We hire out assembly equipment by the week to workshops that place small moulded and metal parts. We need a benchtop delta picker with a vibrating feeder. It takes loose parts from a store, finds them by camera, turns them and sets them down in the hirer's own fixtures. Every hire brings a new part, so changeover must need no part-specific tooling beyond the pick-up tool.

The units get hard use. They travel by van, stand in dusty shops at 10 to 35 °C, are leaned on and are run by people who have never seen them before. What gets bent must be replaceable on site. The hirer supplies any guarding, and its switch must be able to stop the machine. Fixtures are slid in from the front or from either side.

| Need | Target or limit |
|---|---|
| Volume | 200 a year |
| Payload at the tool mount | 0.3 kg |
| Working radius at tray level; tool rotation | 250 mm; 180° each way |
| Pace, parts of about 1 g | 3,000 an hour |
| Repeatability | 0.1 mm |
| Clear placing area, open at front and both sides | 450 x 130 mm |
| Parts store | 4 litres, 3 kg |
| Space on the bench, arms at full reach | 700 wide, 1,200 deep, 1,050 mm high |
| Mass | 120 kg |
| Supplies | 230 V, 1 kW; air at 0.5 to 0.7 MPa |
| Push or pull on the machine's upper part | 300 N, no lasting harm |
| Van transport, upright | 5 g bumps |
| Changing a damaged forearm on site | 10 minutes, hand tools |
| Standards | IEC 60204-1, ISO 13850 |
| Factory cost | 14,000 euros |

---

### What the hire fleet asks in numbers

3,000 parts an hour is 1.2 s each. With 0.2 s for the vacuum, each way gets 0.5 s. For a path of 350 mm (250 across, 50 up, 50 down):

- acceleration: 4 × 0.35 / 0.5² = 5.6 m/s²
- top speed: 2 × 0.35 / 0.5 = 1.4 m/s
- moving mass: 0.3 payload + 0.29 platform + 0.09 for half the rods = 0.68 kg (estimate)
- force: 0.68 × (9.8 + 5.6) = 10 N

At 200 a year and 14,000 euros, moulds and casting patterns don't pay. The money goes into bought drives, camera and controls. Apart from coiled springs and circuit boards, our own pieces are laser-cut, sawn, turned or milled.

### A head held from behind

| Choice | Taken | Rejected | Why it loses |
|---|---|---|---|
| Frame | Columns at the rear | A post at each corner | Two 40 mm posts leave 420 of the 450 mm needed in front, and block the sides |
| Hopper | Behind the tray | Beside it | 171 to the lip + 403 trough + 300 arm swing = 874 mm, against 700 |
| Shoulder reduction | Strain wave | Planetary with 5 arcmin play | 195 mm × 0.00145 = 0.28 mm at the elbow |
| Rod joints | Forks on ball bearings | Sprung ball cups | Sliding cups wear loose in dust |
| Hopper mount | Two masses on rubber | Trough leaves fixed to the base | 3.3 kg × (2π × 48)² × 0.0008 m = 240 N shakes the base |

Base and deck are 10 mm steel, joined by four 40 x 40 x 3 posts, with 2 mm side skins and 8 mm gussets. The deck overhangs the columns by 356 mm. A 300 N lean on its front edge gives 107 N·m at the columns; robot, cover and the deck's own overhang add about 60. Just behind the columns' front a hatch and a screw hole leave about 68 mm on each side. With the lean at a corner and one side taking it all, that is 167,000 / (68 × 10² / 6) = 147 MPa, against a yield of 235. The 10 N picking force bends the deck by 10 × 240³ / (3 × 210,000 × 25,000) = 0.009 mm, taken as 300 mm wide beside the robot's opening; the columns' own give comes on top. Robot and camera are both dowelled to this deck.

### Three arms without play

The shoulders sit 47 mm from the centre in a pinwheel. Upper arms are 195 mm, rods 400 mm. At 250 mm radius the forks swing asin(250/400) = 38.7° of their 40°.

| Shoulder | Needed | Available |
|---|---|---|
| Torque | With a rod at its flattest, 28° under level over the tray's far corner with the part lifted 50 mm: 10 N × 0.195 / sin 28° = 4.2 N·m if one arm took it all, plus about 31² × 3.3 × 10⁻⁵ kg·m² × 38 rad/s² = 1.2 N·m for spinning up the rotor | Reducer 8.8 rated, 16 peak; motor 0.64 × 31 = 19.8 before losses |
| Speed | With a rod swung furthest aside at tray level: 1.4 / (0.195 × sin 73° × cos 38.7°) = 9.6 rad/s, about 550°/s | 700°/s, 3,620 rpm at the motor |

The reducer's crossed roller bearing carries the arm. With the tool 250 mm aside and lowered to 73 mm above the bench, arm and rod are 52° apart, and at 16 N·m each rod takes 16 / (0.195 × sin 52° × cos 38.7°) / 2 = 67 N. The cross shaft is weakest at its 5 mm clip groove: 67 × 14.4 / 12.3 = 78 MPa. Picking's 4.2 N·m makes that 20, or 60 with a notch factor of 3, against a fatigue strength near 240 for 303 stainless. Spring washers preload every bearing pair at elbow and wrist. A rod comes off after its pins are unclipped and their set screws loosened, without a press.

The tool turns on a hollow-shaft stepper, direct drive. A 0.3 kg tool of 20 mm radius has 6 × 10⁻⁵ kg·m², so the rated 0.06 N·m gives 1,000 rad/s² and reaches 1,800°/s in about 0.03 s. Open loop is the cheap choice; a home switch restores its zero.

### A tray that tosses, a hopper that only trickles

Four voice coils toss and rock a backlit tray of 280 x 210 mm, so a new part needs new settings, not new tooling. Each coil stands inside a spring of about 1.08 N/mm. Compressed 6 mm, the four carry 26 N, the moving tray's estimated weight. Flat leaves, 20 x 0.5 mm and 88 mm free, guide it. At 5 mm lift their stress is 3 × 206,000 × 0.5 × 5 / 88² = 200 MPa. The coils give 58 N at standstill and 37 N at 0.5 m/s; holding the tray at 5 mm takes about 29 N.

The hopper's trough swings against a counter-mass on two 60 x 1.5 mm leaves. They give 224 N/mm together; with a reduced mass of 2.1 kg that rings at 52 to 53 Hz, just above the 48 Hz drive, so a small magnet is enough.

### Lines across moving joints, and the stop

One sleeved loom follows the right arm, with a free loop at shoulder and elbow. It is tied on both sides of its grommet, clipped to the arm and tied to the rod. Only a 4 mm cable and a 4 mm vacuum tube cross the wrist.

The stop button opens a two-channel safety relay. That drops two contactors in series, opens the servo drives' safe-torque inputs and sets the motor brakes. The hirer's guard switch goes in series with the button. A four-pole M12 socket on the head's right side takes its two contacts, one for each channel: poles 1 and 2, and poles 3 and 4. With nothing plugged in, both channels are open. The socket sits behind the columns' front, so that the guard's cable hangs clear of the arms, and the feeder's M16 plugs don't fit it.

### What the main pieces are made of

| Pieces | Material | Process | What it asks of the shape |
|---|---|---|---|
| Base, deck, gussets, skins, rails | S235 | Laser, weld, powder; the base's bench holes are countersunk | Flat outlines |
| Posts, ties | S235 tube | Saw, drill | Square ends |
| Head cover, lids | DC01 | Laser; the cover is bent | One thickness, 1.5 mm |
| Electrical panel | Galvanised DX51D | Laser, bend | Pressed-in nuts |
| Robot plate, drive brackets, arms, forks, platform | 6061 | Mill | Bores that must agree are made in one set-up or jig |
| Cross shafts | 303 | Turn, mill, grind | Threads from both ends |
| Rods | Carbon tube, bought | Glue in a jig | Spigots on the forks |
| Feeder base, top plate, coil beams | 6061 | Mill | Recesses and counterbores on one face |
| Tray floor | Acetal | Laser | A flat sheet, which lets the backlight through |
| Trough, gate | 304 | Laser, bend; trough corners welded | Walls that meet edge to edge |
| Vibrator foot, carrier | 6061 | Saw, drill | Ends cut at 15° |

Servos, reducers, stepper, voice coils, magnet, touch PC, camera, drives and air units are bought.

### Building and opening it up

Weld and paint the frame, then fit lamp, controllers and regulator. Build the feeder upward from its base, then the hopper. Build each drive on the bench, dowel three to the robot plate and lift it under the deck. Hang the platform on its rods. Stand the wired panel on the deck, lower the cover, and plug it in through the top and rear openings. Those openings later serve for repairs.

### Check against the brief

| Target | Verdict |
|---|---|
| 200 a year | Processes suit it: none of our own pieces needs a mould or casting pattern. Assembly hours have to be worked out |
| 0.3 kg | Torque covers it: about 4.2 of the reducer's 8.8 N·m and, with the rotor, 5.4 of the motor's 19.8; to be tested at pace. The small nozzle holds 0.08 MPa × 1.54 mm² = 0.12 N, for 1 g parts only |
| 250 mm, 180° each way | Met over the tray, in front and at the sides; missed behind it, where the hopper ends the reach, so the buyer must be asked. The tray's rear corners lie at 252 mm, so their tips can't be picked |
| 3,000 an hour; 0.1 mm | To be tested. Tossing and camera must fit in while the arms place; the 1.2 s leave them no time. A reducer's lost arcminute is 0.06 mm at the elbow, so errors have to be added up first |
| Placing area | Size met: 500 x 150 mm, with rounded front corners; its outer corners are beyond the arms' reach, which is for the buyer to judge. Two bench screws, 30 mm behind the front edge, lie in the path of fixtures slid in from the sides. Cap heads would stand 6 mm proud there, so all six bench holes are countersunk to 14 mm, and M6 countersunk heads lie flush |
| 4 litres, 3 kg | Volume met: 4.8 litres to the brim behind the gate. 3 kg isn't shown: if it all swings along, the resonance falls to 43 Hz, under the 48 Hz drive, so a frequency for the full trough has to be found; feed rate to be tested |
| Space | Met: about 600 wide, 1,000 deep, 941 high |
| 120 kg | Met by my piece-by-piece estimate of 102; the 90 specified is too low and must be raised. To be weighed |
| Supplies | Air isn't shown: the ejector must be proved to draw 0.08 MPa of vacuum from a 0.5 MPa supply. 3 × 155 + 240 + 40 = 745 W before drive losses; to be measured |
| 300 N, 5 g | Deck at most 147 of 235 MPa when leaned on; a 5 g bump gives 6 × 60,000 / (2 × 1,133) = 159, before the deck's swing. That swing and a lean on the cover's sheet have to be worked out; welds and transport to be tested. The machine must be screwed to the bench: 300 N sideways at the top gives 300 × 0.94 = 282 N·m, and its weight holds only 102 × 9.8 × 0.25 = 250 N·m |
| Dust, 35 °C | Filtered fan and outlet; the heat inside the head has to be worked out; to be tested |
| Forearm in 10 minutes | To be tested; the rod that carries the loom will take longest. Arms, guards and brackets unscrew too; the welded frame doesn't |
| Standards | To be assessed. The stop button needs a yellow background, and the yellow reset button another colour, such as blue. Labels for first-time users aren't in the model yet |
| 14,000 euros | Not costed. Laser-cut welded frame, no moulds and the open-loop stepper serve it |

What stays open:

- The cell is open, so it depends on the hirer's guard. That is why the head has an outside socket for the guard's switch, wired into both stop channels: the drives stay dead until a closed guard with a two-contact switch is plugged in. Before release, opening that guard must be shown to stop all three arms.
- At the edge of reach the rods pass the tool's home flag by an estimated 0.6 mm, and the wrist cable passes its nearest rod by 1.4 mm. If the summed tolerances fill these gaps, flag and cable must move. Both are to be tested, and the cable counts as a wear part.
- The hopper still sends an estimated 15 to 23 N into the frame; if that disturbs camera or placing, it must pause for them.
- 10 N of parts sinks the tray by about 1.7 of its 5 mm; tossing under that load is to be tested.

design.py (build123d, millimetres) builds the pieces and their assembly, and ends with product, the parts list, where each made piece names the folder of its shop programs. Its other words: bodies: what moves as one, the first standing still; joins: how the copies of a body hold; joints: a tree, each at 0 in the pose drawn; stops: copies that meet at the end of a range; loops: pins that close a linkage; couples: gears, screws, belts and cables; springs: their two ends; cables: drawn only; order: each copy with the way it comes from, and how far; show: about six seconds of the product at work; carries: the load of its use; yearly: how many are made in a year; spec: the ratings, loads, sizes and flows of such a product; drives: what moves each axis; tools: tool points with their payload; unit: two parts of one bought reducer or screw. Part 1 of 5:

FILE: design.py
"""Benchtop delta picking cell: welded C-frame, control head, four-axis delta robot, voice-coil feeder and hopper."""

import math
from functools import cache

from build123d import *


def pairs(x, *ys):
    """Places left and right of the middle."""
    return [(side * x, y) for y in ys for side in (-1, 1)]


def circle(d, angles):
    return [(d / 2 * math.cos(math.radians(a)), d / 2 * math.sin(math.radians(a))) for a in angles]


def shifted(points, x, y):
    return [(p[0] + x, p[1] + y, *p[2:]) for p in points]


def rectangle(x0, x1, y0, y1, r=0):
    return [(x0, y0, r), (x1, y0, r), (x1, y1, r), (x0, y1, r)]


PITCH = {2.5: 0.45, 3: 0.5, 4: 0.7, 5: 0.8, 6: 1}  # ISO 261 coarse threads
CLEAR = {2.5: 2.9, 3: 3.4, 4: 4.5, 5: 5.5, 6: 6.6}  # ISO 273 medium clearance holes
DOWEL_FIT = 0.02  # a pin's hole is reamed so much under size where it is pressed in, and over size where it slips
PIN_COLLAR, COLLAR_SEAT = (3, 1.8), (4, 2)  # a diamond pin's collar, and the counterbore that traps it: so much over the pin, and so deep
LEAD_IN = 0.5
SHEET, BRACKET_T = 1.5, 2  # covers; small brackets. The inside bend radius is one thickness

# ---- frame
WIDTH, DEPTH, PLATE_T = 500, 592, 10
BASE_R, TONGUE_W, TONGUE_END, TONGUE_WINDOW = 50, 164, 856, rectangle(-50, 50, 606, 824, 15)  # the tongue carries the hopper
DECK_TOP, DECK_FRONT, HEAD_R = 688, 56, 55
DECK_Z = DECK_TOP - PLATE_T
POST, POST_WALL, POST_R, POST_L = 40, 3, 4, DECK_Z - PLATE_T
SKIN_T, GUSSET_T, RAIL_T = 2, 8, 2
POST_X, FRONT_POST_Y, REAR_POST_Y = WIDTH / 2 - SKIN_T - POST / 2, 432, DEPTH - POST / 2
POST_IN, COLUMN_FRONT = POST_X - POST / 2, FRONT_POST_Y - POST / 2
TIE_Z, TIE_L = 344, REAR_POST_Y - FRONT_POST_Y - POST
SKIN_HOLE, SKIN_HOLE_D = (513 - COLUMN_FRONT, 109), 34
GUSSET = [(0, 0), (200, 0), (200, 14, 4), (26, 28, 8), (18, 77, 5), (0, 77)]
RAIL_Y, RAIL_H = 586, 100
BASE_WINDOW = rectangle(-160, 160, 186, 366, 20)  # under the feeder
BENCH_HOLES = [*pairs(235, 30, 185), *pairs(25, 840)]
BENCH_SINK = 14  # countersinks for ISO 10642 M6 heads, which lie flush where fixtures slide in
FIXTURE_HOLES = [*pairs(198, 110), *pairs(175, 81), (-175, 107), (212, 121), (0, 31), (70, 22), (117, 25), (117, 75), (210, 22)]
DECK_WINDOW_D, DECK_HATCH = 200, rectangle(-180, 180, 415, 535, 20)
DECK_PORTS, DECK_PORT_D = pairs(185, 564), 32
# Split grommets shut both ports round their lines: air, feeder supply, feeder bus and hopper mains on the left; two earths, lamp supply and hopper signal on the right
PORT_WAYS, PORT_LINES = circle(15, range(45, 360, 90)), ((8, 5, 5, 5), (3, 3, 4.5, 3))
LABEL_Z = 288  # on a cable of the left column
DECK_EARTH = (120, 554)  # the earth screw
CLIP_HEIGHTS, CLIP_SCREWS = (345, 560), (-9, 9)  # the cable holders on the rear posts
HOLDER_SCREWS = [(0, z + dz - PLATE_T) for z in CLIP_HEIGHTS for dz in CLIP_SCREWS]

# ---- head
HEAD_H, HEAD_FLANGE = 249, 24
WRAP_H, WRAP_BACK = HEAD_H - SHEET, DEPTH - SHEET
LUG_L, LUG_W, LUG_T, LUG_SCREWS = 30, 22, 6, pairs(237.5, 130, 502)
LID_SCREWS = pairs(236, 30, 124, 218)
INLET_AT, INLET_W, INLET_H, INLET_PITCH = (120, 45), 28, 48, 40  # IEC 60320 C14 module
# It sits on a bracket on the deck, with one stud for its earth and one for the wire to the strip; the rear lid only has a window round it
INLET_FLANGE, INLET_Y, INLET_BRACKET_W, INLET_BRACKET_H, INLET_FOOT = (50, 54), WRAP_BACK - 0.5, 76, 100, 29
INLET_STUDS, INLET_FOOT_SCREWS = shifted(pairs(28, 45), *INLET_AT), shifted(pairs(28, -20), INLET_AT[0], INLET_Y)
INLET_SCREWS = shifted(pairs(INLET_PITCH / 2, 0), *INLET_AT)
# A lid in the top opens the bay in front of the panel, with its plugs, fuse, vacuum filter and lens
TOP_HATCH, TOP_LID, TOP_LID_SCREWS = rectangle(-196, 196, 124, 384, 10), rectangle(-216, 216, 104, 404, 6), [*pairs(207, 113, 254, 395), (0, 113), (0, 395)]
LID_EARTH, TOP_LID_EARTH, WRAP_EARTH, STUD_D = (175, 45), (-20, 250), (236, 77), 4
PC_Z, PC_W, PC_H, PC_BEZEL, PC_DEEP = 810.5, 336, 219, 10, 45
PC_CUT_W, PC_CUT_H, PC_SCREWS = 300, 185, pairs(159, -80, 80)
DISPLAY_W, DISPLAY_H = 282, 159
POCKET_DEEP, SEAM = 16, 0.2  # sheets that are welded edge to edge stand so far apart
BUTTON_POCKET_AT, BUTTON_POCKET = (152, 812), (74, 114)
STOP_AT, BUTTONS_AT, BUTTON_D = (0, 35), pairs(17, 0, -38), 16
ISOLATOR_AT, ISOLATOR_POCKET, BARREL_D = (492, 814), (68, 68), 22
KEYWAY = (3.2, 13)  # IEC 60947-5-1 notch in the isolator's hole: width, and reach from the middle
BEACON_AT = (150, 901)
INTERLOCK_AT, INTERLOCK_BACK = (555, 885), 22  # the socket for the guard's switch, so far back that its cable hangs clear of the arms; and its depth
FAN_AT, FAN, FAN_T, FAN_BORE, FAN_SCREWS = (310, 811), 80, 25, 76, pairs(35.75, -35.75, 35.75)
FILTER, FILTER_T, OUTLET_AT = 82, 11, (500, 860)  # the air leaves on the left, behind the drives and the supply

# ---- electrical panel; places on its upright are (x, z), on its foot (x, y)
PANEL_Y, PANEL_W, PANEL_TOP, PANEL_BACK = 400, 420, 925, 546
PANEL_FLANGE, FLANGE_Z, FLANGE_FOOT = 50, DECK_TOP + 9, 22  # a flange at each side stands on a foot of its own, and braces the upright
PANEL_SCREWS = pairs(198, 364, 425, 530)
TAB_T = 4
CLINCH = {3: (4.2, 6.3, 1.5), 4: (5.4, 7.9, 2)}  # self-clinching nuts: hole, across, high
SERVO_DRIVES_AT, SERVO_TABS = [(-170 + 48 * k, 820) for k in range(3)], [(0, -85), (0, 85)]
DIN_RAILS_AT, DIN_L, DIN_SCREWS = [(60, 850), (60, 740)], 200, pairs(90, 0)
MOTION_AT, MOTION_TABS = (-120, 860), pairs(68, 0)
STEP_DRIVE_AT, STEP_DRIVE_TABS = (-120, 765), pairs(48, 0)
EJECTOR_AT, EJECTOR_TABS = (98, 775), pairs(40, 0)
NETWORK_AT, NETWORK_TABS = (175, 770), [(0, -43), (0, 43)]
IO_AT, IO_W, IO_H, IO_HOLES, IO_STANDOFF = (90, 855), 100, 70, pairs(45, -30, 30), 10
EARTH_AT, PANEL_SLOT = (165, 500), rectangle(-32, 42, 779, 799, 8)
BOARD_T = 1.6

# ---- camera; its bracket is dowelled to the deck that carries the robot
CAMERA_Y, CAMERA_Z, CAMERA, CAMERA_L, CAMERA_HOLE_D = 348, 752, 29, 42, 50
CAMERA_SCREWS, CAMERA_FIT = [(CAMERA_Y, CAMERA_Z - 10), (CAMERA_Y, CAMERA_Z + 10)], 0.2
STAND_W, STAND_FOOT, STAND_X, STAND_LIP = 36, 10, (18, 30, 72), 4  # the upright's two faces, and the end of the foot
CAMERA_FOOT_SCREWS, CAMERA_DOWELS = [(42, CAMERA_Y + 11), (64, CAMERA_Y - 11)], [(42, CAMERA_Y - 11), (64, CAMERA_Y + 11)]

# ---- fittings on the frame
GAUGE_AT, GAUGE, GAUGE_DEEP, GAUGE_SCREWS = (212, 125, 648), 30, 30, pairs(10, 0)
GAUGE_DECK_SCREWS = shifted(pairs(8, 15), *GAUGE_AT[:2])
TIE_BASE_AT, TIE_BASE_H = (124, 70), 4.5  # it holds the gauge's cable under the deck
LAMP_Y, LAMP_Z, LAMP_L, LAMP_CAP = 420, 592, 350, 17
LAMP_POST_SCREWS, LAMP_SCREW_X = (LAMP_Z - 12, LAMP_Z + 12), 184
LAMP_THREADS = pairs(LAMP_SCREW_X, -16, 16)
LAMP_SCREWS = LAMP_THREADS[1::2]
LAMP_OUTLET, LAMP_OUTLET_D, LAMP_WAYS = (LAMP_SCREW_X, 17), 8, ((-1.5, 0, 1.5), (1.5, 0, 1.5))  # the lamp's two leads leave under its right cap
LAMP_BOARD = (5 - LAMP_L / 2, LAMP_SCREW_X + 6, 10, 24, 4 - BOARD_T, 4)
TERMINAL_W, TERMINAL_H, TERMINAL_T, TERMINAL_FOOT = 17, 22, 10, 2
POLES_AT, POLE, POLE_L, POLE_Z = pairs(4, 0), 5, 16, 6
DIMMER_Z, DIMMER, DIMMER_SCREWS = 459, (36, 92, 148), (400, 518)
DIMMER_LID_SCREWS = [(-32, 69), (-32, -25), (-8, -69)]
SHAKER_BOX_AT, SHAKER_BOX, SHAKER_BOX_SCREWS = (125, 50), (66, 140, 108), pairs(20, -25, 25)
SHAKER_BOX_TOP, SHAKER_BOX_EARTH = 104, (25, 24)  # the earth screw on its top: across, and behind the rail
SHAKER_BOX_SOCKETS = [(600, 122), (600, 140)]  # on its left side: the magnet's, and a spare one for a level switch
# The filter regulator hangs outside, behind the right column, where it is set, read and drained
REGULATOR_AT, REGULATOR_SCREWS, AIR_PORT = (186, 75), pairs(12, 0), (0, 65, -30)
G_QUARTER = (13.16, 1.337)  # ISO 228 G1/4

# ---- delta robot
ROBOT_Y, SHOULDER_Z, SHOULDER_R = 172, 587, 47
UPPER_ARM, FOREARM, ROD_HALF, WRIST_R = 195, 400, 27, 27
LIMB_ANGLES = (0, 120, 240)
ARM_UP, ARM_DOWN = 17, 80  # the bumper ends the rise
ROD_RUN = SHOULDER_R + UPPER_ARM - WRIST_R
ROD_DROP = math.sqrt(FOREARM**2 - ROD_RUN**2)
ROD_ANGLE = math.degrees(math.atan2(ROD_DROP, -ROD_RUN))
MOUNT_R, MOUNT_T, MOUNT_CORNER, MOUNT_FRONT = 150, 15, 15, DECK_FRONT + 2 - ROBOT_Y
MOUNT_Z = DECK_Z - MOUNT_T
MOUNT_SCREWS, MOUNT_DOWELS = circle(232, range(0, 360, 60)), circle(250, (30, 210))  # one dowel is round and one a diamond pin
MOTOR_PORT, MOTOR_PORT_D, LOOM_PORT, LOOM_PORT_D = (47, 72), 22, (47, -22), 20
LOOM_D = 10
# The ways through their grommets: x, y, diameter
LOOM_WAYS = {"loom": (3.5, 0, LOOM_D), "switch": (-6, 0, 2.5), "gauge tube": (-1, -7, 4), "gauge cable": (-1, 7, 3)}
MOTOR_WAYS = {"power": (-4, 0, 6), "encoder": (4.5, 0, 4)}
# In a drive, x runs out along the arm, y down, and z along the axis from the middle of the arm to the motor.
SEAT_Z0, SEAT_Z1, SEAT_TOP, SEAT_STEP = 18, 33, MOUNT_Z - SHOULDER_Z, 46
SEAT_MID = (SEAT_Z0 + SEAT_Z1) / 2
SEAT = [(-43, -SEAT_TOP), (19, -SEAT_TOP), (19, -SEAT_STEP, 4.5), (45, -SEAT_STEP), (45, 19), (21, 43), (-21, 43), (-43, 21)]
SEAT_SCREWS, SEAT_DOWELS, TIE_PIN_X = (-34, 10), (-20, -4), 40.5  # screws and dowels
SENSOR_SCREWS, SENSOR_SHELF, SENSOR_TIP, SENSOR_L, SWITCH_HOLE = pairs(10, -47), 57, 36, 25, 5.2
BUMPER_AT, BUMPER_D, BUMPER_L, STOP_PIN_D, STOP_PIN_L = (37, -29), 13, 24, 8, 35  # a cap on a hardened pin
# Size 17 hat-type strain wave reducer
REDUCER_D, REDUCER_Z0, BRIM_Z, REDUCER_Z1, OUTPUT_D, OUTPUT_Z, FLEX_D = 80, 7, 22.5, 24.5, 60, 4, 43
REDUCER_SCREWS, HUB_SCREWS = circle(74, range(0, 360, 30)), circle(54, [a for a in range(0, 360, 18) if a % 90])
RATIO = 31  # of a 30:1 set whose flexspline stands still
PILOT_FIT = 0.01  # of reducer, adapter and motor; the wave generator's Oldham coupling takes up what these leave
ADAPTER_D, SPIGOT_D, SPIGOT_Z, MOTOR_Z = 82, 62, 26, 41
SEAL_GROOVE_D, SEAL_GROOVE = 59.6, (28.4, 30.6)  # for a 1.5 O-ring
FACE_GROOVE_W, FACE_GROOVE_DEEP, BRIM_SEAL, MOTOR_SEAL = 1.5, 0.78, 66, 54  # for 1 mm O-rings of these bores
SINK_D, SINK_DEEP = 6, 3.2  # counterbore for M3
# Servo with the usual 60 mm flange: 50 pilot, four holes on 70, 14 shaft with a DIN 6885 key
MOTOR, MOTOR_PILOT, MOTOR_SHAFT, MOTOR_FLANGE, MOTOR_CAP_Z, MOTOR_END = 60, 50, 14, 5.5, 105, 125
MOTOR_SCREWS, GRUB_Z = circle(70, range(45, 360, 90)), 25
MOTOR_CAP_SCREWS, FORCING_HOLES = circle(62, range(34, 360, 90)), circle(74, [a for a in range(15, 360, 30) if a % 45])  # screws in these force the adapter off its seal
MOTOR_RINGS = {"front bearing": (35, 15, 42, 53), "rear bearing": (26, 10, 96, 104), "brake": (52, 13.4, 82, 96), "encoder": (40, 10.2, 105, 120)}  # outside, bore, from, to
SHAFT_SEAL_D, SHAFT_SEAL_W, LIP_GRIP = 22, 3, 0.4  # a lip seal in the servo's pilot keeps the reducer's grease from its bearings, brake and encoder
ARM_T, HUB_D, ARM_TOP, ARM_ROOT, TIP_R, BOSS_W = 12, 66, 10, 26, 8.5, 22
FLAG_R, FLAG_W, GREASE_D, GREASE_Z = 35, 10, 40, -3
TRUSS_X, TRUSS_RIB, TRUSS_EDGE, TRUSS_R, TRUSS_DEEP = [39 + 35 * k for k in range(5)], 2, 2, 1.6, 7
# Flanged ball bearings: bore, outside, width, flange, its thickness, inner ring, row of balls. Cross shafts run in F686, forks in F683
SHAFT_BEARING, FORK_BEARING = (6, 13, 5, 15, 1.1, 8.2, 11), (3, 7, 3, 8.1, 0.8, 4.2, 5.8)
SHAFT_D, BEARING_D, BEARING_W, _, FLANGE_T, *_ = SHAFT_BEARING
PIN_D, EYE_D, _, _, EYE_FLANGE_T, *_ = FORK_BEARING
BEARING_SEAT, EYE_SEAT = BEARING_D - 0.01, EYE_D - 0.01  # M7: a light press
# Bowed spring washers preload each pair of bearings. The shaft's inner rings are then bonded with retaining compound; a set screw locks each fork pin
SHAFT_FIT, SHAFT_L, WASHER_GAP, WASHER_SQUEEZE = 0.02, 65, 0.5, 0.2
SHAFT_WASHER, PIN_WASHER = (10, 6.1, 0.3), (5.5, 3.1, 0.15)  # outside, bore, thickness: about 16 and 8 N as fitted
CLIP_Z, CLIP_GROOVE_D, CLIP_GROOVE_W = BOSS_W / 2 + FLANGE_T + WASHER_GAP, 5, 0.75
FLATS, FLATS_FROM, PIN_FIT, PIN_LEAD_IN, PIN_GROOVE_D, PIN_GRUB_THREAD = 5, 18, 0.01, 0.3, 1.9, 5
FORK_W, FORK_T, FORK_SLOT, FORK_THROAT, FORK_L, FORK_SPIGOT_L = 13, 10, 6.1, 14, 20, 10
EYE_FACE = FORK_W / 2 + EYE_FLANGE_T
TUBE_D, TUBE_BORE, GLUE_GAP = 10, 8, 0.1
PLATFORM_TOP, LUG_ROOT, LUG_BEVEL = -3, 19.2, 3
# NEMA 11 stepper: 22 pilot, four M2.5 on a 23 square, 5 shaft
STEPPER, STEPPER_L, STEPPER_PILOT, STEPPER_SHAFT, STEPPER_TURN, SHAFT_HOLE_D = 28, 40, 22, 5, 30, 8
STEPPER_BEVEL, STEPPER_TOP = 2.8, PLATFORM_TOP + STEPPER_L
STEPPER_HOLES = pairs(11.5, -11.5, 11.5)
STEPPER_SCREWS = circle(23 * math.sqrt(2), [STEPPER_TURN + a for a in range(45, 360, 90)])
# A flag on the spindle's hub passes over a switch beside the stepper, which gives the nozzle axis its zero.
SPINDLE_HUB, SPINDLE_TOP, SWITCH_PLATE, SWITCH_R, SWITCH_TIP = 8, STEPPER_TOP + 12, 30, 18.5, STEPPER_TOP + 4.5
VANE_D, VANE_T, VANE_Z, VANE_TIP_R = 16, 5, SWITCH_TIP + 2, 3
HOLDER_Z, HOLDER_D, HOLDER_L, HOLDER_BORE, HOLDER_GRUB, NOZZLE_L = -27, 12, 18, 8, 4, 11
FITTING_L = 35
# Places on the loom's rod: so far down it, and so many degrees from its outer side toward the robot's axis
SLEEVE_END, SLEEVE_ANGLE, WRIST_CABLE_ANGLE, UNION_AT = 270, 22, 5, (297, 52)
ROD_TIES = [(90, -20), (190, SLEEVE_ANGLE), (SLEEVE_END - 8, SLEEVE_ANGLE)]
TIE_W, LINE_D, LEAD_D, UNION_D, UNION_L = 3.5, 4, 2.5, 8, 14  # the vacuum tube leaves the rod by an elbow union
MOTOR_TIE, WRIST_TIE, WRIST_EYE_R = 13, 26.5, 21  # the upper tie's eye holds the wrist cable at a corner of the stepper
LOOM_CLIP_AT, LOOM_CLIP_W, LOOM_CLIP_REACH = (118, 2), 10, 13  # a P-clip holds the loom along the first arm

# ---- feeder; its pieces are drawn about the middle of the tray, at their height over the floor
FEEDER_Y, FEEDER_L, FEEDER_W, FEEDER_BASE_TOP = 276, 452, 240, 22
FEEDER_SCREWS, FOOT_SCREWS = pairs(217.5, -87, 87), pairs(217.5, -107, 107)
END_X, END_T, END_TOP, FOOT_T = 198, 10, 100, 4
COVER_T = 2
COVER_BASE_SCREWS, COVER_END_Z = [*pairs(61, 16), *pairs(182, 16)], (38, 88)
PLUGS_AT, SOCKETS_AT = [(-33, 72), (8, 72)], [(-36, 46), (52, 62)]
TOP_L, TOP_W, TOP_Z0, TOP_Z1, TOP_UNDER, SKIRT = 424, 252, 99, 114, 107, 2
TRAY_L, TRAY_W, RIM_L, RIM_W, FLOOR_T, RIM_T = 280, 210, 308, 238, 4, 6
FLOOR_TOP = TOP_Z1 + FLOOR_T
RIM_MID = FLOOR_TOP + RIM_T / 2
RIM_SCREWS = pairs(147, *[37 * k for k in range(-3, 4)])
STRIP_SCREWS, REAR_GUARD_SCREWS, GUARD_SCREWS = (-132, -44, 44, 132), (-132, 132), (-92, 18.5, 92)
RAMP_W, RAMP_LIP = 248, 0.5  # the rim's rear bar slopes to the floor under the hopper, so that no part stays on it
STRIP_Z0, STRIP_Z1, GUARD_KNEE, GUARD_FLARE, GUARD_RISE = 114.5, 126, 129, 40, 10
COIL_X, COIL_Y, COIL_D, COIL_TOP, STROKE = 175, 80, 36, 72, 5
COIL_GAP, TRAY_ROCK, SPRING_PILOT = 1.5, 1, 38.8  # the coils' radial air gap, and the degrees that the tray rocks
COIL_SPIGOT, COIL_SPIGOT_L = 6, 3  # it centres each field in the base and each bobbin in its beam
COIL_VOLTS, COIL_OHMS, BRIDGE_OHMS, NEWTONS_AN_AMPERE, TRAY_SPEED = 24, 27, 0.6, 16.7, 500
BEAM_W, BEAM_L, BEAM_T = 42, 234, 8
BEAM_Z = TOP_UNDER - BEAM_T
BEAM_SCREWS = [*pairs(15.5, -COIL_Y - 16, -COIL_Y + 16, COIL_Y - 16, COIL_Y + 16), (15.5, -111), (15.5, 0), (15.5, 111)]
COIL_SCREWS, LEAD_SLOT = [(0, -10), (0, 10)], (8, 44, 9)  # the leads pass under the spring in a slot: from, to, width
SPRING_D, SPRING_WIRE, SPRING_COILS, SPRING_FREE, SPRING_L = 44, 2.5, 5, 83, BEAM_Z - FEEDER_BASE_TOP
# A flat leaf at each end guides the tray: it bends for lift and rock, and is stiff both ways sideways. It lies at the middle of the air gaps, so the windings only tilt in them.
# The two leaves point opposite ways, so that their shortening doesn't shift the tray
GUIDE_X, GUIDE_SPAN, GUIDE_W, GUIDE_T, GUIDE_GRIP = COIL_X - 10, 100, 20, 0.5, 12
GUIDE_POST_H, GUIDE_SCREWS = (SPRING_L - GUIDE_T) / 2, pairs(5, 0)
GUIDE_Z = FEEDER_BASE_TOP + SPRING_L / 2
SETTING_HOLES = [(10, -40), (10, 40)]  # two pins through beam and base hold the bobbins centred while the screws of both posts are tightened
STOP_Y, STOP_D, STOP_H = 111, 10, 12  # a rubber stop under each end of each beam ends the drop and the rock
STOP_STANDOFF = SPRING_L - STROKE - STOP_H
LED_L, LED_W, LED_HOLES, LED_STANDOFF = 280, 210, [*pairs(132, -97, 0, 97), (0, -97), (0, 97)], 50
DRIVER_AT, DRIVER_L, DRIVER_W, DRIVER_HOLES, DRIVER_STANDOFF = (55, 0), 120, 90, pairs(55, -40, 40), 10
# Workpieces on the tray: x, y, turn
WORKPIECES = [(-90, 92, 35), (-96, 41, 137), (-75, 25, 142), (-47, 49, 50), (-24, 75, 107), (-6, 77, 21), (4, 66, 40), (-18, 43, 68), (-2, 52, 23), (-9, 33, 42),
              (36, 73, 15), (37, 60, 25), (44, 97, 0), (102, 90, 33), (18, 34, 53), (41, 46, 131), (-46, -14, 40), (-32, -24, 135), (-40, -2, 143), (-31, 6, 150),
              (-59, -36, 51), (-44, -52, 145), (-68, -56, 68), (-121, -92, 33), (-72, -94, 76), (0, -48, 150), (4, -28, 110), (25, -35, 48), (17, -10, 13), (20, 1, 25),
              (34, 15, 17), (52, 26, 33), (54, -18, 35), (77, -13, 103), (75, 13, 85), (110, 39, 150), (129, 52, 53), (29, -70, 11), (47, -69, 4), (77, -70, 159), (116, -70, 16)]
WORKPIECE = (15, 2.4, 1.5)

# ---- hopper
TROUGH_W, TROUGH_Z, TROUGH_LIP, TROUGH_END, TROUGH_TOP = 176, 152.5, 412, 815, 243
GATE_Y, GATE_W, GATE_Z0, GATE_Z1, GATE_LIP = 500, 171, 180, 269, 10
TROUGH_SIDE = [(TROUGH_LIP, 163), (455, 165), (GATE_Y - 4, 190), (GATE_Y - 4, TROUGH_TOP)]
KNOB_X, KNOB_Z, GATE_UP, BAR_T, BAR_H = 34, 232, 42, 6, 16
GATE_DOWN = GATE_Z0 - (TROUGH_Z + SHEET) - 0.5  # it shuts to a third of a part's thickness
# The vibrator stands on four rubber buffers, and its two masses swing against each other: trough and carrier against foot, magnet, cheeks and counterweight
# Its leaves, 72 free, ring at 53 Hz with the empty trough
LEAN, LEAF_Y, LEAF_SPAN, LEAF_W, LEAF_L, LEAF_T = 15, 617, 150, 60, 110, 1.5
BUFFER_D, BUFFER_H, BUFFERS_AT = 20, 20, pairs(66, 635, 840)
SOLE_Z, SOLE_W, SOLE_H, CARRIER_W, CARRIER_H = PLATE_T + BUFFER_H, 90, 20, 60, 20  # the bars at the leaves' lower and upper ends
SOLE_TOP = SOLE_Z + SOLE_H
LEAF_SCREWS, CLAMP_H, CLAMP_T = pairs(16, 10, LEAF_L - 10), 18, 3
LEAF_FOOT = 0.5  # from the foot's lower edge up to the leaf
# The counterweight stands high behind the trough, so that both centres of mass lie on the line of throw and the unit doesn't pitch
WEIGHT_Y, WEIGHT_L, WEIGHT_Z, WEIGHT_H = TROUGH_END + 7, 50, 100, 100
WEIGHT_END, WEIGHT_TOP = WEIGHT_Y + WEIGHT_L, WEIGHT_Z + WEIGHT_H
WEIGHT_SCREWS = shifted([(0, -35), (0, 35)], WEIGHT_Y + WEIGHT_L / 2, WEIGHT_Z + WEIGHT_H / 2)
CHEEK_T, CHEEK_FRONT, CHEEK_TOE, CHEEK_SCREWS = 4, 622, 78, [(y, SOLE_TOP - 7) for y in (650, 705, 758)]
CHEEK_EDGE = [(CHEEK_FRONT, SOLE_TOP), (690, SOLE_TOP, 30), (WEIGHT_Y, 135, 10), (WEIGHT_Y, WEIGHT_TOP)]
# Two bearers on the carrier hold the trough at its walls
BEARER_L, BEARER_W, BEARER_H, BEARERS_Y, BEARER_SCREW_X, TROUGH_SCREW_X = 168, 25, 15, (662, 780), 23, 76
CARRIER_TOP = TROUGH_Z - BEARER_H
BEARER_SCREWS, TROUGH_SCREWS = pairs(BEARER_SCREW_X, *BEARERS_Y), pairs(TROUGH_SCREW_X, *BEARERS_Y)
MAGNET_Y, MAGNET_SCREWS, ARMATURE_SCREWS, AIR_GAP = 691, [(0, 702), (0, 726)], pairs(14, 683), 2.5
SINK5_D, SINK5_DEEP, SOLE_EARTH = 10, 5.5, (12, 660)
SHAKE, SHAKE_HZ = 1.25, 48  # between the two masses; two thirds of it are the trough's

# ISO 4762 and ISO 7380 heads: across, high, key
CAP_HEAD = {2.5: (4.5, 2.5, 2), 3: (5.5, 3, 2.5), 4: (7, 4, 3), 5: (8.5, 5, 4), 6: (10, 6, 5)}
BUTTON_HEAD = {3: (5.7, 1.65, 2), 4: (7.6, 2.2, 2.5), 5: (9.5, 2.75, 3)}


# ================================================================ features
CUT = Mode.SUBTRACT
X, Y, Z = Vector(1, 0, 0), Vector(0, 1, 0), Vector(0, 0, 1)


def level(z):
    return Plane.XY.offset(z)


def facing(plane):
    """The same plane, looking the other way; its x axis stays."""
    return Plane(plane.origin, x_dir=plane.x_dir, z_dir=-plane.z_dir)


def across_x(x):
    """A sketch plane with y and z as its axes; it looks toward +x."""
    return Plane.YZ.offset(x)


def across_y(y):
    """A sketch plane with x and z as its axes; it looks toward -y."""
    return Plane.XZ.offset(-y)


def outline(corners, plane=Plane.XY):
    """A sketch through corners (x, y) or (x, y, radius)."""
    with BuildSketch(plane) as s:
        Polygon(*[c[:2] for c in corners], align=None)
        for x, y, *r in corners:
            if r and r[0]:
                fillet(s.vertices().sort_by_distance((x, y, 0))[0], r[0])
    return s.sketch


def prism(corners, plane, height, mode=Mode.ADD):
    extrude(outline(corners, plane), amount=height, dir=plane.z_dir, mode=mode)


def block(x0, x1, y0, y1, z0, z1, r=0, mode=Mode.ADD):
    prism(rectangle(x0, x1, y0, y1, r), level(z0), z1 - z0, mode)


def rounds(plane, points, d, height, mode=Mode.ADD):
    """Round bosses that stand on the plane; a negative height goes behind it."""
    with BuildSketch(plane) as s:
        with Locations(*points):
            Circle(d / 2)
    extrude(s.sketch, amount=height, dir=plane.z_dir, mode=mode)


def holes(plane, points, d, depth):
    """Holes that go behind the plane; a negative depth goes before it."""
    rounds(plane, points, d, -depth, CUT)


def tapped(plane, points, d, depth):
    """Blind threads, with the tap drill three pitches deeper."""
    holes(plane, points, d, depth)
    holes(plane, points, d - PITCH[d], depth + math.copysign(3 * PITCH[d], depth))


def lead_ins(plane, points, d, width=0.3):
    """Chamfers at the mouths of holes that go behind the plane."""
    with Locations(*[plane.location * Pos(*q) for q in points]):
        Cone(d / 2, d / 2 + width, width, align=(Align.CENTER, Align.CENTER, Align.MAX), mode=CUT)


def face_groove(plane, bore):
    """The groove of an O-ring that seals on a face."""
    with BuildSketch(plane) as s:
        Circle((bore + 1 + FACE_GROOVE_W) / 2)
        Circle((bore + 1 - FACE_GROOVE_W) / 2, mode=CUT)
    extrude(s.sketch, amount=FACE_GROOVE_DEEP, dir=-plane.z_dir, mode=CUT)


def blunt(builder, corners, r=3):
    """Rounds the free corners of a sheet that lie nearest to these points."""
    across = [e for e in builder.edges() if abs(e.length - SHEET) < 1e-3]
    fillet([min(across, key=lambda e: (e.center() - Vector(c)).length) for c in corners], r)


def turned(profile, mode=Mode.ADD):
    """A body of revolution about z through corners (diameter, z)."""
    revolve(outline([(d / 2, z) for d, z in profile], Plane.XZ), Axis.Z, mode=mode)


def ring(d, bore, z0, z1, mode=Mode.ADD):
    turned([(bore, z0), (d, z0), (d, z1), (bore, z1)], mode)


def hexagon(flats, z0, z1, mode=Mode.ADD):
    prism(circle(flats / math.cos(math.pi / 6), range(0, 360, 60)), level(z0), z1 - z0, mode)


def octagon(size, bevel):
    a, b = size / 2, size / 2 - bevel
    return [(a, b), (b, a), (-b, a), (-a, b), (-a, -b), (-b, -a), (b, -a), (a, -b)]


def folded(line, t):
    """The section of a bent sheet that lies left of the line; a corner's third number is its inside radius, else one thickness."""
    points = [Vector(*p[:2]) for p in line]
    ways = [(b - a).normalized() for a, b in zip(points, points[1:])]
    near, far = [], []
    for p, given, a, b in zip(points, line, [ways[0], *ways], [*ways, ways[-1]]):
        q, turn, r = p + Z.cross(a + b) * (t / (1 + a.dot(b))), a.cross(b).Z, (*given, t)[2]
        radii = (0, 0) if abs(turn) < 1e-6 else (r + t, r) if turn > 0 else (r, r + t)
        near.append((p.X, p.Y, radii[0]))
        far.append((q.X, q.Y, radii[1]))
    return near + far[::-1]


def turned_about(points, angle):
    c, s = math.cos(math.radians(angle)), math.sin(math.radians(angle))
    return [(x * c - y * s, x * s + y * c, *r) for x, y, *r in points]


def on_limbs(points):
    """The same places at each of the three limbs."""
    return [p for a in LIMB_ANGLES for p in turned_about(points, a)]


def at_both_ends(points):
    """The same places at the feeder's right and left end."""
    return points + [(-x, -y) for x, y in points]


# ================================================================ frame
@cache
def make_base():
    w, t = WIDTH / 2, TONGUE_W / 2
    with BuildPart() as p:
        prism([(-w, 0, BASE_R), (w, 0, BASE_R), (w, DEPTH), (t, DEPTH, 10), (t, TONGUE_END, 15), (-t, TONGUE_END, 15), (-t, DEPTH, 10), (-w, DEPTH)], level(0), PLATE_T)
        for window in (BASE_WINDOW, TONGUE_WINDOW):
            prism(window, level(0), PLATE_T, CUT)
        holes(level(PLATE_T), BENCH_HOLES, CLEAR[6], PLATE_T)
        lead_ins(level(PLATE_T), BENCH_HOLES, CLEAR[6], (BENCH_SINK - CLEAR[6]) / 2)
        holes(level(PLATE_T), FIXTURE_HOLES, 5, PLATE_T)
        holes(level(PLATE_T), shifted(FEEDER_SCREWS, 0, FEEDER_Y) + BUFFERS_AT, 6, PLATE_T)
    return p.part


def head_plan():
    return [(-WIDTH / 2, DECK_FRONT, HEAD_R), (WIDTH / 2, DECK_FRONT, HEAD_R), (WIDTH / 2, DEPTH), (-WIDTH / 2, DEPTH)]


@cache
def make_deck():
    top = level(PLATE_T)
    with BuildPart() as p:
        prism(head_plan(), level(0), PLATE_T)
        prism(DECK_HATCH, level(0), PLATE_T, CUT)
        holes(top, [(0, ROBOT_Y)], DECK_WINDOW_D, PLATE_T)
        holes(top, [(0, CAMERA_Y)], CAMERA_HOLE_D, PLATE_T)
        holes(top, DECK_PORTS, DECK_PORT_D, PLATE_T)
        holes(top, shifted(MOUNT_SCREWS, 0, ROBOT_Y), CLEAR[6], PLATE_T)
        holes(top, shifted(MOUNT_DOWELS, 0, ROBOT_Y), 6 + DOWEL_FIT, PLATE_T)
        lead_ins(facing(level(0)), [(x, -y) for x, y in shifted(MOUNT_DOWELS, 0, ROBOT_Y)], 6 + DOWEL_FIT, LEAD_IN)
        holes(top, CAMERA_DOWELS, 4 + DOWEL_FIT, PLATE_T)
        lead_ins(top, CAMERA_DOWELS, 4 + DOWEL_FIT, LEAD_IN)
        holes(top, LUG_SCREWS, CLEAR[6], PLATE_T)  # a size over, for the welded lugs
        holes(top, PANEL_SCREWS + INLET_FOOT_SCREWS + CAMERA_FOOT_SCREWS, 5, PLATE_T)
        holes(top, [*GAUGE_DECK_SCREWS, DECK_EARTH], 4, PLATE_T)
    return p.part


def square_tube(length):
    h = POST / 2
    block(-h, h, -h, h, 0, length, POST_R)
    block(-h + POST_WALL, h - POST_WALL, -h + POST_WALL, h - POST_WALL, 0, length, POST_R - POST_WALL, CUT)


@cache
def make_front_post():
    with BuildPart() as p:
        square_tube(POST_L)
        holes(across_x(-POST / 2), [(0, z - PLATE_T) for z in LAMP_POST_SCREWS + DIMMER_SCREWS], 3, -POST_WALL)
    return p.part


@cache
def make_rear_post():
    with BuildPart() as p:
        square_tube(POST_L)
        holes(across_x(-POST / 2), HOLDER_SCREWS, 3, -POST_WALL)
    return p.part


@cache
def make_tie():
    with BuildPart() as p:
        square_tube(TIE_L)
    return p.part


@cache
def make_side_skin():
    with BuildPart() as p:
        block(0, DEPTH - COLUMN_FRONT, 0, POST_L, 0, SKIN_T)
        holes(level(SKIN_T), [SKIN_HOLE], SKIN_HOLE_D, SKIN_T)
    return p.part


@cache
def make_gusset():
    with BuildPart() as p:
        prism(GUSSET, level(-GUSSET_T / 2), GUSSET_T)
    return p.part


@cache
def make_rear_rail():
    with BuildPart() as p:
        block(-POST_IN, POST_IN, 0, RAIL_H, 0, RAIL_T)
        holes(level(RAIL_T), shifted(SHAKER_BOX_SCREWS, *SHAKER_BOX_AT) + shifted(REGULATOR_SCREWS, *REGULATOR_AT), CLEAR[4], RAIL_T)
    return p.part


# ================================================================ head
@cache
def make_head_wrap():
    w = WIDTH / 2
    right, left, front = across_x(w), across_x(-w + SHEET), across_y(DECK_FRONT)
    up = lambda points: shifted(points, 0, -DECK_TOP)
    with BuildPart() as p:
        prism(folded([(-w + HEAD_FLANGE, WRAP_BACK), (-w, WRAP_BACK), (-w, DECK_FRONT, HEAD_R - SHEET), (w, DECK_FRONT, HEAD_R - SHEET), (w, WRAP_BACK), (w - HEAD_FLANGE, WRAP_BACK)], SHEET), level(0), WRAP_H)
        prism(up(shifted(rectangle(-PC_CUT_W / 2, PC_CUT_W / 2, -PC_CUT_H / 2, PC_CUT_H / 2, 2), 0, PC_Z)), front, -SHEET, CUT)
        holes(front, up(shifted(PC_SCREWS, 0, PC_Z)), CLEAR[4], SHEET)
        for at, (a, b) in ((BUTTON_POCKET_AT, BUTTON_POCKET), (ISOLATOR_AT, ISOLATOR_POCKET)):
            prism(up(shifted(rectangle(-a / 2, a / 2, -b / 2, b / 2, 1.5), *at)), right, -SHEET, CUT)
        holes(right, up([BEACON_AT]), BARREL_D + 0.4, SHEET)
        holes(right, up([INTERLOCK_AT]), BUTTON_D + 0.3, SHEET)
        for side, at in ((right, FAN_AT), (left, OUTLET_AT)):
            holes(side, up([at]), FAN_BORE, SHEET)
            holes(side, up(shifted(FAN_SCREWS, *at)), CLEAR[4], SHEET)
        holes(across_y(WRAP_BACK - SHEET), shifted(LID_SCREWS, 0, 0.5), CLINCH[4][0], SHEET)
        holes(across_y(WRAP_BACK - SHEET), [WRAP_EARTH], STUD_D, SHEET)
    return p.part


@cache
def make_head_top():
    with BuildPart() as p:
        prism(head_plan(), level(0), SHEET)
        prism(TOP_HATCH, level(0), SHEET, CUT)
        holes(level(SHEET), TOP_LID_SCREWS, CLINCH[4][0], SHEET)
    return p.part


@cache
def make_top_lid():
    with BuildPart() as p:
        prism(TOP_LID, level(0), SHEET)
        holes(level(SHEET), TOP_LID_SCREWS, CLEAR[4], SHEET)
        holes(level(SHEET), [TOP_LID_EARTH], STUD_D, SHEET)
    return p.part


@cache
def make_rear_lid():
    a, b = (size / 2 + 1 for size in INLET_FLANGE)
    with BuildPart() as p:
        block(-WIDTH / 2, WIDTH / 2, 0, WRAP_H - 0.5, 0, SHEET, 2)
        holes(level(SHEET), LID_SCREWS, CLEAR[5], SHEET)  # a size over, for the folded flanges
        holes(level(SHEET), [LID_EARTH], STUD_D, SHEET)
        prism(shifted(rectangle(-a, a, -b, b, 6), INLET_AT[0], INLET_AT[1] - 0.5), level(0), SHEET, CUT)
    return p.part


@cache
def make_inlet_bracket():
    face, t = across_y(INLET_Y), BRACKET_T
    with BuildPart() as p:
        prism(folded([(INLET_Y - INLET_FOOT, 0), (INLET_Y, 0), (INLET_Y, INLET_BRACKET_H)], t), across_x(INLET_AT[0] - INLET_BRACKET_W / 2), INLET_BRACKET_W)
        fillet(p.edges().filter_by(Axis.Y).group_by(Axis.Z)[-1], 4)
        prism(shifted(rectangle(-INLET_W / 2, INLET_W / 2, -INLET_H / 2, INLET_H / 2, 2), *INLET_AT), face, t, CUT)
        holes(face, INLET_SCREWS, CLEAR[3], -t)
        holes(face, INLET_STUDS, STUD_D, -t)
        holes(level(t), INLET_FOOT_SCREWS, CLEAR[5], t)
    return p.part


def pan(w, h):
    """A folded pan, w by h inside, whose floor ends at z = 0 and whose rim meets the inside of the wrap."""
    a, b, rim = w / 2 + SHEET, h / 2 + SHEET, POCKET_DEEP - SHEET
    prism(folded([(-a, rim), (-a, -SHEET), (a, -SHEET), (a, rim)], SHEET), across_y(h / 2 - SHEET), h - 2 * SHEET)
    prism(folded([(-b, rim), (-b, -SHEET), (b, -SHEET), (b, rim)], SHEET), across_x(-w / 2 + SHEET), w - 2 * SHEET)
    # The walls meet edge to edge at the corners, which are welded shut.
    for side in (-1, 1):
        block(side * w / 2, side * a, SEAM - h / 2, h / 2 - SEAM, SHEET + SEAM, rim)
        block(SEAM - w / 2, w / 2 - SEAM, side * h / 2, side * b, SHEET + SEAM, rim)


@cache
def make_button_pocket():
    with BuildPart() as p:
        pan(*BUTTON_POCKET)
        holes(level(0), [STOP_AT, *BUTTONS_AT], BUTTON_D + 0.3, SHEET)
    return p.part


@cache
def make_isolator_pocket():
    with BuildPart() as p:
        pan(*ISOLATOR_POCKET)
        holes(level(0), [(0, 0)], BARREL_D + 0.4, SHEET)
        block(-KEYWAY[0] / 2, KEYWAY[0] / 2, 0, KEYWAY[1], -SHEET, 0, mode=CUT)
    return p.part


@cache
def make_cover_lug():
    with BuildPart() as p:
        block(-LUG_W / 2, LUG_W / 2, -LUG_L / 2, LUG_L / 2, 0, LUG_T)
        holes(level(LUG_T), [(0, 0)], 5, LUG_T)
    return p.part


def panel_screws():
    """The M4 nuts of the panel: for what hangs on its rear, for its rails, and for what hangs on its front."""
    rear = [q for at in SERVO_DRIVES_AT for q in shifted(SERVO_TABS, *at)]
    rails = [q for at in DIN_RAILS_AT for q in shifted(DIN_SCREWS, *at)]
    front = [q for at, tabs in ((MOTION_AT, MOTION_TABS), (STEP_DRIVE_AT, STEP_DRIVE_TABS), (EJECTOR_AT, EJECTOR_TABS), (NETWORK_AT, NETWORK_TABS)) for q in shifted(tabs, *at)]
    return rear, rails, front


@cache
def make_electrical_panel():
    face, w, t, front = across_y(PANEL_Y), PANEL_W / 2, BRACKET_T, PANEL_Y - PANEL_FLANGE
    with BuildPart() as p:
        prism(folded([(PANEL_Y, PANEL_TOP), (PANEL_Y, DECK_TOP), (PANEL_BACK, DECK_TOP)], t), across_x(2 * t - w), PANEL_W - 4 * t)
        prism(folded([(w, front), (w, PANEL_Y + t), (-w, PANEL_Y + t), (-w, front)], t), level(FLANGE_Z), PANEL_TOP - FLANGE_Z)
        for side in (-1, 1):
            foot = [(side * (w - FLANGE_FOOT), DECK_TOP), (side * w, DECK_TOP), (side * w, FLANGE_Z)]
            prism(folded(foot[::side], t), across_y(PANEL_Y - 3 * t), PANEL_FLANGE - 3 * t)
        holes(level(DECK_TOP + t), PANEL_SCREWS, CLEAR[5], t)
        holes(face, sum(panel_screws(), []), CLINCH[4][0], t)
        holes(level(DECK_TOP + t), [EARTH_AT], STUD_D, t)
        prism(PANEL_SLOT, face, -t, CUT)
        holes(face, shifted(IO_HOLES, *IO_AT), CLINCH[3][0], t)
    return p.part


def camera_stand():
    """The bracket from the front: foot, upright, and the pad that holds the camera clear of the lens rings."""
    (near, far, end), pad, foot, low, top = STAND_X, CAMERA / 2 - STAND_LIP, DECK_TOP + STAND_FOOT, CAMERA_Z - 17, CAMERA_Z + CAMERA_L / 2
    return [(near, DECK_TOP), (end, DECK_TOP), (end, foot), (far, foot, 6.5), (far, top), (pad, top), (pad, low), (near, low, 6.5)]


@cache
def make_camera_bracket():
    foot, groove = level(DECK_TOP + STAND_FOOT), (CAMERA + CAMERA_FIT) / 2
    with BuildPart() as p:
        prism(camera_stand(), across_y(CAMERA_Y + STAND_W / 2), STAND_W)
        block(0, CAMERA / 2, CAMERA_Y - groove, CAMERA_Y + groove, DECK_TOP, CAMERA_Z + CAMERA_L, mode=CUT)  # this groove sets the camera square
        holes(across_x(STAND_X[1]), CAMERA_SCREWS, CLEAR[3], STAND_X[1])
        holes(foot, CAMERA_FOOT_SCREWS, CLEAR[5], STAND_FOOT)
        holes(foot, CAMERA_DOWELS, 4 - DOWEL_FIT, STAND_FOOT)
        holes(level(DECK_TOP), CAMERA_DOWELS[1:], 4 + COLLAR_SEAT[0], -COLLAR_SEAT[1])
    return p.part


@cache
def make_gauge_bracket():
    top = DECK_Z - GAUGE_AT[2]
    with BuildPart() as p:
        prism(folded([(22, top), (0, top), (0, -GAUGE / 2)], BRACKET_T), across_x(-GAUGE / 2), GAUGE)
        holes(across_y(0), GAUGE_SCREWS, CLEAR[3], BRACKET_T)
        holes(across_y(0), [(0, 0)], 10, BRACKET_T)
        prism(rectangle(-7, 7, 16, 22, 2.5), across_y(0), -BRACKET_T, CUT)
        holes(level(top), shifted(GAUGE_DECK_SCREWS, -GAUGE_AT[0], -GAUGE_AT[1]), CLEAR[4], BRACKET_T)
    return p.part


@cache
def make_lamp_bracket():
    front = LAMP_Y - BRACKET_T
    with BuildPart() as p:
        prism(folded([(LAMP_L / 2, front), (POST_IN, front), (POST_IN, FRONT_POST_Y + 12)], BRACKET_T), level(-22), 44)
        fillet(p.edges().filter_by(Axis.Y).group_by(Axis.X)[0], 8)
        holes(across_x(POST_IN), [(FRONT_POST_Y, z - LAMP_Z) for z in LAMP_POST_SCREWS], CLEAR[3], BRACKET_T)
        with BuildSketch(across_y(front)):  # slots, for the span between the welded posts
            with Locations(*LAMP_SCREWS):
                SlotCenterToCenter(2, CLEAR[4])
        extrude(amount=-BRACKET_T, mode=CUT)
    return p.part


# ================================================================ delta robot
BRACKET_SCREWS = on_limbs([(SHOULDER_R + x, SEAT_MID) for x in SEAT_SCREWS])
BRACKET_DOWELS = on_limbs([(SHOULDER_R + x, SEAT_MID) for x in SEAT_DOWELS])


@cache
def make_robot_plate():
    top = level(MOUNT_T)
    with BuildPart() as p:
        corners = circle(2 * MOUNT_R, range(-30, 240, 60)) + pairs((MOUNT_R + MOUNT_FRONT) * math.sqrt(3), MOUNT_FRONT)
        prism([(*q, MOUNT_CORNER) for q in corners], level(0), MOUNT_T)
        holes(top, MOUNT_SCREWS, 6, MOUNT_T)
        holes(top, MOUNT_DOWELS, 6 - DOWEL_FIT, MOUNT_T)
        holes(top, MOUNT_DOWELS[1:], 6 + COLLAR_SEAT[0], COLLAR_SEAT[1])
        holes(top, BRACKET_SCREWS, CLEAR[6], MOUNT_T)
        holes(top, BRACKET_DOWELS, 4 + DOWEL_FIT, MOUNT_T)
        holes(top, on_limbs([MOTOR_PORT]), MOTOR_PORT_D, MOUNT_T)
        holes(top, on_limbs([LOOM_PORT]), LOOM_PORT_D, MOUNT_T)
    return p.part


SEAT_THREAD, DOWEL_DEEP = 14, 9


@cache
def make_drive_bracket():
    t, top = SEAT_Z1 - SEAT_Z0, across_y(-SEAT_TOP)
    with BuildPart() as p:
        prism(SEAT, level(SEAT_Z0), t)
        turned([(0, SEAT_Z0), (REDUCER_D + 2 * LEAD_IN, SEAT_Z0), (REDUCER_D, SEAT_Z0 + LEAD_IN), (REDUCER_D, REDUCER_Z1), (SPIGOT_D, REDUCER_Z1),
                (SPIGOT_D, SEAT_Z1 - LEAD_IN), (SPIGOT_D + 2 * LEAD_IN, SEAT_Z1), (0, SEAT_Z1)], CUT)
        holes(level(SEAT_Z1), REDUCER_SCREWS, CLEAR[3], t)
        holes(level(SEAT_Z1), SENSOR_SCREWS, 3, t)
        holes(level(SEAT_Z1), [BUMPER_AT], STOP_PIN_D - DOWEL_FIT, t)
        face_groove(facing(level(REDUCER_Z1)), BRIM_SEAL)
        tapped(top, [(x, SEAT_MID) for x in SEAT_SCREWS], 6, SEAT_THREAD)
        holes(top, [(x, SEAT_MID) for x in SEAT_DOWELS], 4 - DOWEL_FIT, DOWEL_DEEP)
        holes(across_y(-SEAT_STEP), [(TIE_PIN_X, SEAT_MID)], 4 - DOWEL_FIT, DOWEL_DEEP)
    return p.part

@cache
def make_motor_adapter():
    d, (g0, g1) = SPIGOT_D - PILOT_FIT, SEAL_GROOVE
    with BuildPart() as p:
        turned([(MOTOR_PILOT, SPIGOT_Z), (d - 2 * LEAD_IN, SPIGOT_Z), (d, SPIGOT_Z + LEAD_IN), (d, g0), (SEAL_GROOVE_D, g0), (SEAL_GROOVE_D, g1), (d, g1), (d, SEAT_Z1),
                (ADAPTER_D, SEAT_Z1), (ADAPTER_D, MOTOR_Z), (MOTOR_PILOT + 2 * LEAD_IN, MOTOR_Z), (MOTOR_PILOT, MOTOR_Z - LEAD_IN)])
        holes(level(MOTOR_Z), REDUCER_SCREWS, CLEAR[3], MOTOR_Z - SEAT_Z1)
        holes(level(MOTOR_Z), REDUCER_SCREWS, SINK_D, SINK_DEEP)
        holes(level(MOTOR_Z), MOTOR_SCREWS, 5, MOTOR_Z - SEAT_Z1)
        holes(level(MOTOR_Z), FORCING_HOLES, 3, MOTOR_Z - SEAT_Z1)
        face_groove(level(MOTOR_Z), MOTOR_SEAL)
    return p.part


def arm_edges(x):
    """The beam's upper and lower edge at x."""
    f = x / UPPER_ARM
    return -ARM_TOP + (ARM_TOP - TIP_R) * f, ARM_ROOT + (TIP_R - ARM_ROOT) * f


def truss_pockets():
    """Two triangles in each bay, either side of a diagonal rib."""
    pockets = []
    for a, b in zip(TRUSS_X, TRUSS_X[1:]):
        a, b = a + TRUSS_RIB / 2, b - TRUSS_RIB / 2
        top, low = lambda x: arm_edges(x)[0] + TRUSS_EDGE, lambda x: arm_edges(x)[1] - TRUSS_EDGE
        rise = low(b) - top(a)
        dx, dy = (TRUSS_RIB / 2 * math.hypot(b - a, rise) / v for v in (rise, b - a))
        pockets += [[(b, top(b)), (b, low(b) - dy), (a + dx, top(a + dx))], [(a, low(a)), (a, top(a) + dy), (b - dx, low(b - dx))]]
    return [[(*q, TRUSS_R) for q in pocket] for pocket in pockets]


def arm_plan():
    with BuildSketch() as s:
        Circle(HUB_D / 2)
        Polygon((0, -ARM_TOP), (UPPER_ARM, -TIP_R), (UPPER_ARM, TIP_R), (0, ARM_ROOT), align=None)
        fillet([v for v in s.vertices() if 5 < v.X < HUB_D / 2], 6)
        with Locations((UPPER_ARM, 0)):
            Circle(TIP_R)
        # the home switch reads this lug
        flank = FLAG_W / 2 + 10
        Polygon((-flank, -28), (-FLAG_W / 2, -FLAG_R), (FLAG_W / 2, -FLAG_R), (flank, -28), align=None)
    return s.sketch


@cache
def make_upper_arm():
    h = ARM_T / 2
    with BuildPart() as p:
        extrude(arm_plan(), amount=h, both=True)
        rounds(level(-BOSS_W / 2), [(UPPER_ARM, 0)], 2 * TIP_R - 1, BOSS_W)
        holes(level(BOSS_W / 2), [(UPPER_ARM, 0)], BEARING_SEAT, BOSS_W)
        for mouth in (level(BOSS_W / 2), facing(level(-BOSS_W / 2))):
            lead_ins(mouth, [(UPPER_ARM, 0)], BEARING_SEAT)
        turned([(0, GREASE_Z), (GREASE_D, GREASE_Z), (GREASE_D, OUTPUT_Z), (OUTPUT_D, OUTPUT_Z), (OUTPUT_D, h - LEAD_IN), (OUTPUT_D + 2 * LEAD_IN, h), (0, h)], CUT)
        holes(level(h), HUB_SCREWS, CLEAR[3], ARM_T)
        holes(level(-h), HUB_SCREWS, SINK_D, -SINK_DEEP)
        holes(level(h), [LOOM_CLIP_AT], 3, ARM_T)
        for pocket in truss_pockets():
            prism(pocket, level(h), -TRUSS_DEEP, CUT)
    return p.part


@cache
def make_sensor_bracket():
    with BuildPart() as p:
        prism(folded([(-42, SEAT_Z0), (-SENSOR_SHELF, SEAT_Z0), (-SENSOR_SHELF, -7)], BRACKET_T), across_x(-15), 30)
        holes(level(SEAT_Z0), SENSOR_SCREWS, CLEAR[3], BRACKET_T)
        holes(across_y(-SENSOR_SHELF), [(0, 0)], SWITCH_HOLE, BRACKET_T)
    return p.part


def shaft_profile():
    d, end, g0, g1 = SHAFT_D - SHAFT_FIT, SHAFT_L / 2, CLIP_Z, CLIP_Z + CLIP_GROOVE_W
    half = [(d, g0), (CLIP_GROOVE_D, g0), (CLIP_GROOVE_D, g1), (d, g1), (d, end - LEAD_IN), (d - 2 * LEAD_IN, end), (0, end)]
    return [(a, -z) for a, z in half[::-1]] + half


@cache
def make_cross_shaft():
    with BuildPart() as p:
        turned(shaft_profile())
        for side in (-1, 1):
            for end in (-1, 1):
                block(-SHAFT_D, SHAFT_D, side * FLATS / 2, side * SHAFT_D, end * FLATS_FROM, end * SHAFT_L, mode=CUT)
        for end in (level(SHAFT_L / 2), facing(level(-SHAFT_L / 2))):
            tapped(end, [(0, 0)], 3, PIN_GRUB_THREAD)
        holes(across_y(-SHAFT_D), [(0, -ROD_HALF), (0, ROD_HALF)], PIN_D, 2 * SHAFT_D)
        lead_ins(across_y(-FLATS / 2), [(0, -ROD_HALF), (0, ROD_HALF)], PIN_D, PIN_LEAD_IN)
    return p.part
